**Background**

Analytical laboratories make up standard solutions by putting a weighed solid or a measured liquid into a volumetric flask. They add solvent up to a mark, close the flask and turn it over until the solution is even. We need a 100 mL Class A flask with its own stopper, for daily bench use by students and technicians. It is not for heating reactions, vacuum or long storage.

**Goals**

- Contain 100 mL ±0.08 mL at 20 °C, to ASTM E288 Class A.
- Admit funnel stems up to 8 mm while air escapes.
- Leave at least 4 mL of air above the mark for mixing.
- Hold the liquid upside down for 2 minutes without a leak, down to 5 °C.
- After normal closing, the stopper pulls out with 5 to 20 N. Pushed in with 100 N, it must still come out in one piece.
- Withstand a careless 30 N sideways push at the top of the stopper.
- A stopper laid on the bench must not roll away.

**Constraints**

- ASTM E288: the bore at the mark is at most 12.3 mm. The mark goes all round, is at most 0.6 mm wide, and lies at least 40 mm below the top and 10 mm above the bulb. Empty and open, the flask stands on a 15° slope.
- Customers' spare stoppers must fit. These are ASTM E675 size 13: 13.4 mm at the mouth, tapering 1:10 on the diameter, with a socket 14 mm long including any edge rounding.
- With its stopper, the flask is at most 220 mm high, 70 mm across and 65 g empty.
- It meets water, ethanol and dilute bleach, and is autoclaved open at 121 °C.
- Volume is 50,000 a year. The factory cost aim is 6 euros complete, with no more than 0.40 euros of that for the stopper.

## Design

The tolerance is the hard part of this brief. In a neck of bore d, 0.08 mL is a height I can work out, and the user has to set a meniscus inside it. The other loads come from hands: 100 N down on the stopper, 30 N sideways at its top, and a little pressure when the flask is upside down. A full column is under 0.02 bar.

**A neck that absorbs the bulb's scatter**

The body has to hold its volume, so I look at expansion first. A plastic flask growing about 0.0001 per kelvin in length gains 0.03 mL per kelvin, and three degrees use up the tolerance. Borosilicate glass 3.3 gains about 0.001 mL per kelvin. It also takes the autoclave and the chemicals, and stays clear.

For the bulb, a squat cylinder at the 70 mm limit would need only about 27 mm of inside height. Its flat shoulder would hold back liquid when the flask is turned over, though, and its corners would blow unevenly. I choose a pear shape 62 mm across, widest 13 mm above the bench, with a shoulder 36° from the vertical that runs into the neck. The base is dished 4 mm, so the flask stands on a ring 41.6 mm across and cannot rock on a bulge.

Blown glass varies in thickness. The bulb has about 10,800 mm² of inner surface, so 0.1 mm of extra wall displaces about 1.1 mL. That decides the bore. At 11.5 mm the area is 104 mm², so the level moves about 10 mm for each 0.1 mm of wall, and the tolerance is ±0.77 mm of height. A 9.5 mm bore would read better, at ±1.1 mm, but the level would move 15 mm, and an 8 mm funnel stem would have only 0.75 mm of air a side instead of 1.75. A bore at the 12.3 mm limit leaves nothing for tube tolerance.

No fixed mark can be right for every bulb. Each flask is therefore filled with weighed water and marked at its own level. At the nominal 1.5 mm wall the mark lies 108.7 mm above the bench. The glass is 172 mm high, so the standard's limits alone would allow marks from about 74 to 132 mm. I accept only 90 to 120 mm: a lower mark would lie where a sideways push strains the neck too much, and a higher one would leave too little air for mixing. That window accepts bulb walls from about 1.3 to 1.6 mm. Flasks outside it are scrap.

The bulb is blown in a split mould, which asks for a round shape and no sharp inside corners. The shoulder runs into the neck in a 16 mm curve outside and an 8.5 mm curve inside, so the glass is left about 2.1 mm thick there. The neck is bought drawn tube, 15.5 mm outside, because a long narrow bore comes more evenly from drawing than from blowing. The two are fused 65 mm above the bench, well below the nominal mark, and the glass is annealed. The mark is a ring 0.4 mm wide and only 0.02 mm deep, enough to key a fired stain without cutting far into the neck.

The socket is tooled hot and then ground to size 13. Just below it the neck swells to 17.9 mm. Inside, the swelling gives the grinding cone a run-out. Outside, it catches a slipping hand. The rim is a 19 mm bead.

**Closing ground glass for forty cents**

A ground glass stopper would fit the socket, but it needs a grinding operation of its own, and the cost aim rules it out. A moulded stopper suits 50,000 a year. Low-density polyethylene softens below 121 °C, so I take polypropylene.

A plain moulded cone in a ground socket touches wherever the two tapers happen to disagree, and may leave a crevice open to the sample. I end the plug in a lip instead, 3 mm long and 0.7 mm thick at its edge. It tapers less than the socket, so the edge bears first. It is 0.08 mm oversize on the diameter and meets the glass 0.8 mm before the stopper is home. The squeeze is 0.08/12.2, or 0.7% strain. Cooling to 5 °C takes about 0.02 mm of it. Above the lip, a plain size 13 cone guides the plug and acts as the stop. The head stays 2.5 mm clear of the rim, so the taper seats first.

The half angle has a tangent of 0.05, so any friction coefficient above 0.05 holds the stopper. At 0.25, the pull needed is (0.25 − 0.05)/(0.25 + 0.05), or two thirds of the push. I estimate 18 N to push it home, which gives 12 N to remove it. After 100 N it takes 67 N.

The finger grip should be a flat tab with a waist. Moulded in one with the plug, it forces a bad choice: part the mould in the tab's plane and a seam crosses the sealing cone, or part it at the head and the waist is trapped. Two mouldings avoid both. The stopper body parts at the top of its head and is cored from above, leaving a 1 mm plug wall closed below. Its hexagonal head, 21.6 mm across flats, stops it rolling. The grip parts in the tab's plane, with a side core for its hollow foot.

Polypropylene does not take glue well, so the grip snaps in. Its skirt is 0.09 mm tight in a recess 18.4 mm across and carries a ring bead 0.24 mm high. Thirty pointed teeth on the recess floor take the twist at whatever angle the parts meet, and they carry the push. The bead is in its groove with 0.15 mm to spare when the teeth seat.

The only bought part is the tube. The flask is blown, fused, annealed and ground, then calibrated and marked. The grip is pressed into the stopper body with the underside of the head supported, and the finished stopper goes lightly into the socket.

**Where the narrow neck costs something**

The 30 N sideways push is not yet shown to be met. I work it out as a push of seconds. I allow glass 7 MPa under lasting load. For seconds it bears about 2.5 times as much, so I allow 17 MPa. With the bulb held, the lever from the push to the neck's root is 131 mm. A tube 14 mm outside has a section modulus of 147 mm³ and would see 30 × 131/147 = 27 MPa. The 15.5 mm tube has 255 mm³ and sees 30 × 131/255 = 15 MPa, for about 8 g more glass in all. At the top of the shoulder a 1.5 mm wall would see about 19 MPa; at 2.1 mm it is 19 × 1.5/2.1 = 14 MPa.

The mark's groove has a round section of 1 mm radius, which raises the stress about 1 + 2 × √(0.02/1) = 1.3 times. That makes 13 MPa at the nominal mark and 30 × 105/255 × 1.3 = 16 MPa at the lowest one accepted. A mark at 75 mm would see 18 MPa. The margins are small and broken glass cuts hands, so the push is still to be tried on marked samples, and the thickness at the top of the shoulder measured on them. Against an estimated 17 MPa, 16 is too near to count as met, and the sums leave out the tube's tolerance and the fused seam. Both must be worked in before release; if the stress then passes 17 MPa, the tube needs a thicker wall, and the heaviest bulbs must be rejected to stay within 65 g. With the bulb held, the neck does not bear such a push for long. Held just under the swelling it sees only about 6 MPa, so the instructions must say to hold the neck when working the stopper.

At the stopper and socket, the 100 N push is met by calculation for a friction of 0.25; the bulb and its foot are still to be tested under it. It then puts about 1 MPa on the socket and 4.5 MPa of hoop stress in its 1.6 mm wall, within the lasting 7 MPa. Below a friction of about 0.14 the wall would pass that, so the wet joint must be measured, and the wall thickened if it slips more easily. The 1.3 mm web under the recess bends to about 15 MPa, half of polypropylene's yield stress. Coming out in one piece at 67 N is to be tested; I estimate that the snap holds several hundred newtons. The normal pull, estimated at 12 N, is also to be tested.

Volume is set on every flask with weighed water. That the finished mark keeps ±0.08 mL is still to be shown by refilling samples to it. The bore is 11.5 mm, the mark is 0.4 mm wide and goes all round, and its position is met by rejecting flasks outside the window. The inscriptions that ASTM E288 also asks for, among them the capacity, 20 °C, TC and the class, are not in the model yet and must be added. The slope is met: the empty glass has its centre of mass about 56 mm up over a standing radius of 20.8 mm, so it tips at about 20°, against the 15° asked. The socket is met, with the top 0.8 mm of its 14 mm rounded. Funnel stems up to 8 mm pass with air around them.

Air above the mark is about 5.7 mL at the nominal level, and the target is met for every flask accepted. One marked above about 125 mm would miss it, and at 132 mm only about 3.3 mL would be left. Such flasks would mix more slowly, so the highest mark accepted is 120 mm. That leaves about 4.5 mL, enough for a stopper that seats 1 mm deeper, and scraps bulbs with walls above about 1.6 mm.

The two-minute leak test, including at 5 °C, is to be done on samples. The liquid pushes on the plug with only 0.002 N/mm² × 118 mm² = 0.24 N. The stopper must be pushed home, since one that is merely set in has no squeeze, and a finger should stay on it. There is no vent, so vapour can lift it. The hollow inside the stopper relies on the tight skirt to keep wash water out.

Height is 196 mm, or 197 mm with the stopper only set in. Width is 62 mm. Both are met, against 220 and 70 mm. Empty mass is about 62 g, and about 64 g with a bulb marked at 120 mm. That is within the 65 g limit only for tube close to its nominal size, since 0.1 mm more on its outside diameter adds about 0.6 g. The tube's tolerance must be set to suit, and the first flasks must be weighed. The hexagon meets the no-rolling target. Both materials suit the listed liquids and the open autoclave; whether the skirt stays tight after repeated autoclaving is to be tested. Cost is not worked out, and has to be, with scrap and all the moulds, against 6 euros complete and 0.40 for the stopper; the moulded stopper, the bought tube and the glueless joint serve it.

design.py (build123d, millimetres) builds the pieces and their assembly, and ends with product, the parts list, where each made piece names the folder of its shop programs. Its other words: bodies: what moves as one, the first standing still; joins: how the copies of a body hold; joints: a tree, each at 0 in the pose drawn; holds_by: the pair that keeps a setting, or hand, or load; loose: taken away before the rest moves; stops: copies that meet at the end of a range; order: each copy with the way it comes from, and how far; show: about six seconds of the product at work; yearly: how many are made in a year; spec: the ratings, loads, sizes and flows of such a product; fills: oil, gas, sand, potting or vacuum in a vessel, not drawn.

FILE: design.py
"""Class A volumetric flask, 100 mL to contain (ASTM E288), with a two-piece polypropylene stopper."""
from math import cos, pi, radians, sin, tan

from build123d import *


# Flask, standing on z = 0
CAPACITY, TOLERANCE = 100_000, 80  # mm3 at 20 C
MENISCUS = 120  # mm3 of water that stand above the meniscus's lowest point in this bore
HEIGHT, BULB_D = 172, 62
BULB_WALL = 1.5
BELLY_R, SHOULDER_ANGLE = 41, 36
BLEND_R, BLEND_IN_R = 16, 8.5  # outside and inside; between them the top of the shoulder is left thicker, for a sideways push
HEEL_R, HEEL_ANGLE, FOOT_R = 15.5, 45, 8
DISH_ANGLE = 22  # the base is dished, so that it stands on a ring
NECK_D, BORE_D = 15.5, 11.5  # drawn tube, which holds the measuring bore
SEAM_Z = 65  # where the tube is fused to the blown bulb
SWELL_D, SWELL_Z, SWELL_FROM, SWELL_R = 18.5, 154.5, 148, 6  # before its crest is rounded
RIM_D, RIM_R, LIP_R = 19, 2, 0.8
RING_W, RING_DEPTH = 0.4, 0.02  # engraved only skin deep, to key the fired stain
RING_LOWEST, RING_HIGHEST = 90, 120  # each flask's ring lies at its own level between these, well within ASTM E288's limits

# Socket and plug: ASTM E675 stopper size 13, 1:10 on the diameter
JOINT_D, JOINT_L, TAPER = 13.4, 14, 0.1
SOCKET_WALL = 1.6

# Stopper body, from the plug's end
PLUG_L, PLUG_IN = 15, 12.5  # pushed home; only set in, it stands 0.8 higher
PLUG_WALL = 1  # a cup, closed below
SEAL_L, BAND_H = 3, 0.3  # the plug ends in a sealing lip, which meets the cone in a faint band
SEAL_WALL, SEAL_R = 0.7, 0.3  # thin, so that it follows the glass
SQUEEZE = 0.08  # on the lip's diameter, pushed home; cooling from 20 to 5 C takes 0.02 of it
HEAD_AF, HEAD_H, HEAD_EDGE_R = 21.6, 4.8, 0.4
DRAFT, INSIDE_R = 1, 0.6

# Seat of the grip in the head, down from the head's top
RECESS_DEPTH, PRESS = 3.5, 0.09  # press on the diameter
BEAD_H, BEAD_Z, BEAD_LAND, BEAD_LEAD, BEAD_BACK = 0.24, -1.5, 0.3, 20, 45  # a closed ring, as high as the head can strip off its core
OVERTRAVEL = 0.15  # the bead is in its groove so far before the skirt seats
TEETH, TOOTH_W, TOOTH_H, TOOTH_L = 30, 2, 0.8, 1.6

# Grip, from the dome's edge
DOME_D, DOME_H = 18.4, 1.7
DOME_WALL, SKIRT_WALL = 2.2, 1.1
TAB_H, TAB_EDGE_R, TAB_ROOT_R = 16.5, 0.8, 0.4
WAIST_W, WAIST_Z, WAIST_R = 7, 9.4, 14.5
TAB_T, FLARE_T, FLARE_Z = 3.7, 4.8, 12.5
RIB_LENGTHS, RIB_Z, RIB_PITCH = (7, 5.5, 4.5, 3.5), 2.5, 2.9
RIB_W, RIB_H, RIB_R = 0.6, 0.3, 0.25
PIP_D, PIP_H = 1.6, 0.1  # what the gate leaves on the tab

# Use
LIFT, TWIST = 30, 30  # what a hand does; the stopper turns all round, and is clear of the mouth after PLUG_IN

SOCKET_Z = HEIGHT - JOINT_L
PLUG_Z = HEIGHT - PLUG_IN
HEAD_TOP = PLUG_L + HEAD_H
GRIP_Z = PLUG_Z + HEAD_TOP


def joint_r(depth):
    """Radius of the size 13 taper at a depth below the mouth."""
    return (JOINT_D - TAPER * depth) / 2


def corners(sketch, *points):
    """The corner of a sketch nearest to each point."""
    return [sketch.vertices().sort_by_distance(point)[0] for point in points]


def flask_outline(inset, above):
    """Half section from the axis out to one face of the glass: the bulb, inset from its outside, then the neck up through the points above."""
    widest = (BULB_D / 2 - inset, FOOT_R + (HEEL_R - FOOT_R) * sin(radians(HEEL_ANGLE)))
    slope, blend_r = radians(SHOULDER_ANGLE), BLEND_IN_R if inset else BLEND_R
    with BuildSketch() as outline:
        with BuildLine():
            heel = JernArc(widest, (0, -1), HEEL_R - inset, -HEEL_ANGLE)
            foot = JernArc(heel @ 1, heel % 1, FOOT_R - inset, HEEL_ANGLE - 90 - DISH_ANGLE)
            dish = JernArc(foot @ 1, foot % 1, (foot @ 1).X / sin(radians(DISH_ANGLE)), DISH_ANGLE)
            belly = JernArc(widest, (0, 1), BELLY_R - inset, SHOULDER_ANGLE)
            run = (belly @ 1).X - above[0][0] - blend_r * (1 - cos(slope))
            shoulder = PolarLine(belly @ 1, run / sin(slope), 90 + SHOULDER_ANGLE)
            blend = JernArc(shoulder @ 1, shoulder % 1, blend_r, -SHOULDER_ANGLE)
            Polyline(blend @ 1, *above, (0, above[-1][1]), dish @ 1)
        make_face()
    return outline.sketch


def flask_section(stock=0):
    """Half section of the glass; stock is what the socket has before it is ground."""
    neck_wall, rim_r, rim_z = (NECK_D - BORE_D) / 2, RIM_D / 2 - RIM_R, HEIGHT - RIM_R
    outside = [(NECK_D / 2, SWELL_FROM), (SWELL_D / 2, SWELL_Z), (joint_r(JOINT_L) + SOCKET_WALL, SOCKET_Z),
               (joint_r(RIM_R) + SOCKET_WALL, rim_z), (rim_r, HEIGHT)]
    inside = [(BORE_D / 2, SWELL_FROM), (SWELL_D / 2 - neck_wall, SWELL_Z), (joint_r(JOINT_L) - stock, SOCKET_Z),
              (joint_r(0) - stock, HEIGHT)]
    with BuildSketch() as room:
        add(flask_outline(BULB_WALL, inside))
        fillet(corners(room, *inside[:2]), SWELL_R - neck_wall)
    with BuildSketch() as section:
        add(flask_outline(0, outside))
        fillet(corners(section, *outside[:3]), SWELL_R)
        with Locations((rim_r, rim_z)):
            Circle(RIM_R)
        add(room.sketch, mode=Mode.SUBTRACT)
        fillet(corners(section, (rim_r, rim_z - RIM_R), inside[-1]), LIP_R)
    return section.sketch


def ring_level():
    """Height of the meniscus's lowest point when a flask of nominal wall holds its capacity."""
    to_swelling = revolve(flask_outline(BULB_WALL, [(BORE_D / 2, SWELL_FROM)]), Axis.Y).volume
    return round(SWELL_FROM - (to_swelling + MENISCUS - CAPACITY) / (pi * BORE_D**2 / 4), 1)


def ring_groove(level):
    """Three points of the ring mark's round section."""
    return [(NECK_D / 2, level - RING_W / 2), (NECK_D / 2 - RING_DEPTH, level), (NECK_D / 2, level + RING_W / 2)]


def make_flask():
    section, groove = flask_section(), ring_groove(ring_level())
    with BuildPart() as flask:
        with BuildSketch(Plane.XZ):
            add(section)
            with BuildLine():
                ThreePointArc(*groove)
                Line(groove[-1], groove[0])
            make_face(mode=Mode.SUBTRACT)
        revolve(axis=Axis.Z)
    return flask.part


def seat_line(top, press=0, play=0):
    """From the floor up: with play, the wall of the head's recess and its groove; with press, the grip's skirt and its bead."""
    r, low, high = (DOME_D + press) / 2, BEAD_Z - BEAD_LAND, BEAD_Z + play
    line = [(r, -RECESS_DEPTH), (r, low - BEAD_H / tan(radians(BEAD_LEAD))), (r + BEAD_H, low),
            (r + BEAD_H, high), (r, high + BEAD_H / tan(radians(BEAD_BACK))), (r, 0)]
    return [(x + z * tan(radians(DRAFT)), top + z) for x, z in line]


def teeth(floor):
    """A ring of pointed teeth with no flats between: the grip finds them at any angle, and they take its twist."""
    with BuildPart() as tooth:
        with BuildSketch(Plane.YZ):
            Polygon((-TOOTH_W / 2, 0), (TOOTH_W / 2, 0), (0, TOOTH_H), align=None)
        extrude(amount=TOOTH_L / 2, both=True)
    with BuildPart() as ring:
        with Locations((0, 0, floor)), PolarLocations((DOME_D - SKIRT_WALL) / 2, TEETH):
            add(tooth.part)
    return ring.part


def plug_point(z, inset=0):
    """A point of the plug's size 13 cone."""
    return (joint_r(PLUG_IN - z) - inset, z)


def seal_point(z, inset=0):
    """A point of the sealing lip. It tapers less than the socket, so its edge bears first and it leaves the mould without an undercut."""
    return (joint_r(PLUG_IN - SEAL_R) + SQUEEZE / 2 + (z - SEAL_R) * tan(radians(DRAFT)) - inset, z)


def plug_hollow():
    """The shallow room inside the sealing lip, round and open so that it drains."""
    mouth = seal_point(0, SEAL_WALL)
    root = (mouth[0] - SEAL_L * tan(radians(DRAFT)), SEAL_L)
    with BuildPart() as hollow:
        with BuildSketch(Plane.XZ) as section:
            Polygon((0, 0), mouth, root, (0, SEAL_L), align=None)
            fillet(corners(section, root), INSIDE_R)
        revolve(axis=Axis.Z)
    return hollow.part


def make_stopper_body():
    bottom, floor = SEAL_L + PLUG_WALL, HEAD_TOP - RECESS_DEPTH
    with BuildPart() as body:
        # Hexagonal head, which keeps the stopper from rolling
        with BuildSketch(Plane.XY.offset(HEAD_TOP)):
            RegularPolygon(HEAD_AF / 2, 6, major_radius=False)
        extrude(amount=-HEAD_H, taper=DRAFT)
        fillet(body.edges() - body.edges().group_by(Axis.Z)[-1], HEAD_EDGE_R)
        # Plug: the lip seals; the cone above it guides, and is the stop
        with BuildSketch(Plane.XZ) as plug:
            Polygon((0, 0), seal_point(0), seal_point(SEAL_L), plug_point(SEAL_L + BAND_H), plug_point(PLUG_L), (0, PLUG_L), align=None)
            fillet(corners(plug, seal_point(0)), SEAL_R)
        revolve(axis=Axis.Z)
        fillet(body.faces().filter_by(Plane.XY).sort_by(Axis.Z)[1].inner_wires()[0].edges(), INSIDE_R)
        add(plug_hollow(), mode=Mode.SUBTRACT)
        # Cored from above, with the recess, groove and teeth for the grip
        bore, seat = [plug_point(z, PLUG_WALL) for z in (bottom, floor)], seat_line(HEAD_TOP, play=OVERTRAVEL)
        with BuildSketch(Plane.XZ) as hollow:
            Polygon((0, bottom), *bore, *seat, (0, HEAD_TOP), align=None)
            fillet(corners(hollow, *bore), INSIDE_R)
        revolve(axis=Axis.Z, mode=Mode.SUBTRACT)
        add(teeth(floor))
    return body.part


def grip_hollow():
    """The room under the dome, with the gaps between the skirt's teeth."""
    r, crown = DOME_D / 2 - SKIRT_WALL, (0, DOME_H - DOME_WALL)
    eave = (r - RECESS_DEPTH * tan(radians(DRAFT)), crown[1] - DOME_H * (2 * r / DOME_D) ** 2)
    with BuildPart() as hollow:
        with BuildSketch(Plane.XZ) as section:
            with BuildLine():
                TangentArc(crown, eave, tangent=(1, 0))
                Polyline(eave, (r, -RECESS_DEPTH), (0, -RECESS_DEPTH), crown)
            make_face()
            fillet(corners(section, eave), INSIDE_R)
        revolve(axis=Axis.Z)
        add(teeth(-RECESS_DEPTH))
    return hollow.part


def make_grip():
    with BuildPart() as grip:
        # Waisted tab that thickens toward its top, so that fingers do not slip off
        with BuildSketch(Plane.YZ):
            with BuildLine():
                side = Line((TAB_T / 2, 0), (TAB_T / 2, FLARE_Z))
                flare = TangentArc(side @ 1, (FLARE_T / 2, TAB_H), tangent=side % 1)
                Polyline(flare @ 1, (0, TAB_H), (0, 0), side @ 0)
            make_face()
            mirror(about=Plane.YZ)
        extrude(amount=DOME_D / 2, both=True)
        with BuildSketch(Plane.XZ):
            with Locations((0, WAIST_Z)), GridLocations(WAIST_W + 2 * WAIST_R, 0, 2, 1):
                Circle(WAIST_R)
        extrude(amount=FLARE_T, both=True, mode=Mode.SUBTRACT)
        fillet([edge for edge in grip.edges() if round(edge.center().Z, 3) not in (0, FLARE_Z)], TAB_EDGE_R)
        # Domed foot and beaded skirt
        skirt = seat_line(0, PRESS)
        with BuildSketch(Plane.YZ) as foot:
            with BuildLine():
                TangentArc((0, DOME_H), skirt[-1], tangent=(1, 0))
                Polyline((0, DOME_H), (0, -RECESS_DEPTH), *skirt)
            make_face()
            fillet(corners(foot, skirt[0]), INSIDE_R)
        revolve(axis=Axis.Z)
        fillet([edge for edge in grip.edges() if all(0.1 < end.Z < DOME_H for end in edge.vertices())], TAB_ROOT_R)
        add(grip_hollow(), mode=Mode.SUBTRACT)
        # Ribs on both faces
        with BuildSketch(Plane.XZ):
            for i, length in enumerate(RIB_LENGTHS):
                with Locations((0, RIB_Z + i * RIB_PITCH)):
                    SlotOverall(length, RIB_W)
        extrude(amount=TAB_T / 2 + RIB_H, both=True)
        crests = grip.faces().filter_by(Plane.XZ).group_by(Axis.Y)
        fillet((crests[0] + crests[-1]).edges(), RIB_R)
        with BuildSketch(Plane.XY.offset(TAB_H)):
            Circle(PIP_D / 2)
        extrude(amount=PIP_H)
    return grip.part


if __name__ == "__main__":
    assembly = Compound(children=[
        Location((0, 0, 0)) * make_flask(),  # Flask-1
        Location((0, 0, PLUG_Z)) * make_stopper_body(),  # Stopper body-1
        Location((0, 0, GRIP_Z)) * make_grip(),  # Grip-1
    ])

JOINT = ["Stopper body-1", "Flask-1"]
BY_HEAD = {"grip": "Stopper body-1", "at": [0, -HEAD_AF / 2, GRIP_Z - HEAD_H / 2], "hold": "Flask-1", "by": [JOINT], "source": "worked"}
BY_TAB = {**BY_HEAD, "grip": "Grip-1", "at": [0, -TAB_T / 2, GRIP_Z + WAIST_Z]}
# The whole flask is taken off the bench by its neck: its weight in N over mm (lift, swirl), or its moment in N mm over degrees (turn, tilt)
BY_NECK = {"mate": "bench", "grip": "Flask-1", "at": [0, -NECK_D / 2, SWELL_FROM - 10], "by": ["weight"], "source": "worked"}
TOUCH = SQUEEZE / TAPER  # the lip meets the glass so far above its seat
PULL_OUT = {"joint": "stopper.slide", "from": 0, "to": LIFT, **BY_TAB, "curve": [[0, 0], [0.02, 12], [0.05, 10], [TOUCH, 0.02], [LIFT, 0.02]]}
product = {
    "name": "Class A volumetric flask, 100 mL",
    "yearly": 50000,
    "pieces": {
        "Flask": {"folder": "flask", "material": "borosilicate glass 3.3", "finish": "clear"},
        "Stopper body": {"folder": "stopper_body", "material": "PP", "finish": "white plastic"},
        "Grip": {"folder": "grip", "material": "PP", "finish": "#1446be plastic"},
    },
    "bodies": {"flask": ["Flask-1"], "stopper": ["Stopper body-1", "Grip-1"]},
    "joins": [["Grip-1", "Stopper body-1", "snap"]],  # for good: the bead takes the pull, the teeth the twist, and the tight skirt keeps wash water out
    "joints": [{"name": "stopper", "type": "turn-slide", "on": "flask", "moves": "stopper", "at": [0, 0, HEIGHT], "axis": [0, 0, 1],
                "range": [0, LIFT], "loose": True, "holds_by": JOINT}],  # a self-locking taper: 0.1 of scatter moves its seat by 1
    "stops": [{"joint": "stopper.slide", "at": 0, "between": JOINT}],
    "order": [
        {"put": ["Flask-1"]},
        {"group": "stopper", "steps": [{"put": ["Stopper body-1"]}, {"put": ["Grip-1"], "from": [0, 0, 1], "travel": 10}]},
        {"put": ["@stopper"], "from": [0, 0, 1], "travel": LIFT},
    ],
    "show": [
        {"move": {"stopper.turn": TWIST}, "seconds": 1},
        {"move": {"stopper.slide": LIFT}, "seconds": 2},
        {"move": {"stopper.slide": 0}, "seconds": 2},
        {"move": {"stopper.turn": 0}, "seconds": 1},
    ],
    "fills": [{"in": "Flask-1", "of": "water", "litres": CAPACITY / 1e6}],
    "spec": {
        "size": [BULB_D, BULB_D, GRIP_Z + TAB_H + PIP_H],
        "grams": 162,  # filled to the ring; 62 empty
        "mates": [],  # the socket takes any ASTM E675 size 13 stopper, which is none of the NS joints
        "wetted": JOINT, "meets": ["water", "ethanol", "bleach", "autoclave"], "range_c": [5, 121],  # autoclaved with the stopper out; true to volume at 20 C
        "loads": [{"on": "Grip-1", "newtons": 100, "way": [0, 0, -1], "at": [0, 0, GRIP_Z + TAB_H]},  # pushed home hard
                  {"on": "Grip-1", "newtons": 30, "way": [0, 1, 0], "at": [0, -TAB_T / 2, GRIP_Z + TAB_H - 1]}],  # levered by a thumb
        "flows": [{"of": "water", "bar": 0.02, "in": [0, 0, SWELL_FROM], "out": [RIM_D / 2 - RIM_R, 0, HEIGHT + 1],
                   "open": {"stopper.slide": LIFT}, "shut": {"stopper.slide": 0}}],  # the head of water when upside down
        "acts": [
            {"act": "lift", "from": 0, "to": 100, **BY_NECK, "curve": [[0, 0], [1, 0.61], [100, 0.61]]},  # empty
            {"act": "twist the stopper loose", "joint": "stopper.turn", "from": 0, "to": TWIST, **BY_HEAD,
             "curve": [[0, 0], [2, 105], [6, 85], [TWIST, 85]]},
            {"act": "ground joint: pull the stopper out", **PULL_OUT},
            {"act": "swirl, two thirds full", "from": 0, "to": 30, **BY_NECK, "curve": [[0, 1.26], [30, 1.26]]},
            {"act": "ground joint: push the stopper in", "joint": "stopper.slide", "from": LIFT, "to": 0, **BY_TAB,
             "curve": [[LIFT, -0.02], [TOUCH, 0], [0.02, 15], [0, 18]]},
            {"act": "twist the stopper home", "joint": "stopper.turn", "from": TWIST, "to": 0, **BY_HEAD,
             "curve": [[TWIST, 0], [TWIST - 2, 85], [0, 85]]},
            {"act": "turn over to mix, filled", "from": 0, "to": 180, **BY_NECK,
             "curve": [[0, 0], [30, 75], [60, 135], [90, 150], [120, 130], [150, 75], [180, 0]]},
            {"act": "ground joint: pull the stopper out to pour", **PULL_OUT},
            {"act": "tilt to pour, unstoppered", "from": 0, "to": 135, **BY_NECK,
             "curve": [[0, 0], [30, 75], [60, 135], [75, 150], [90, 80], [120, 40], [135, 30]]},
        ],
    },
}
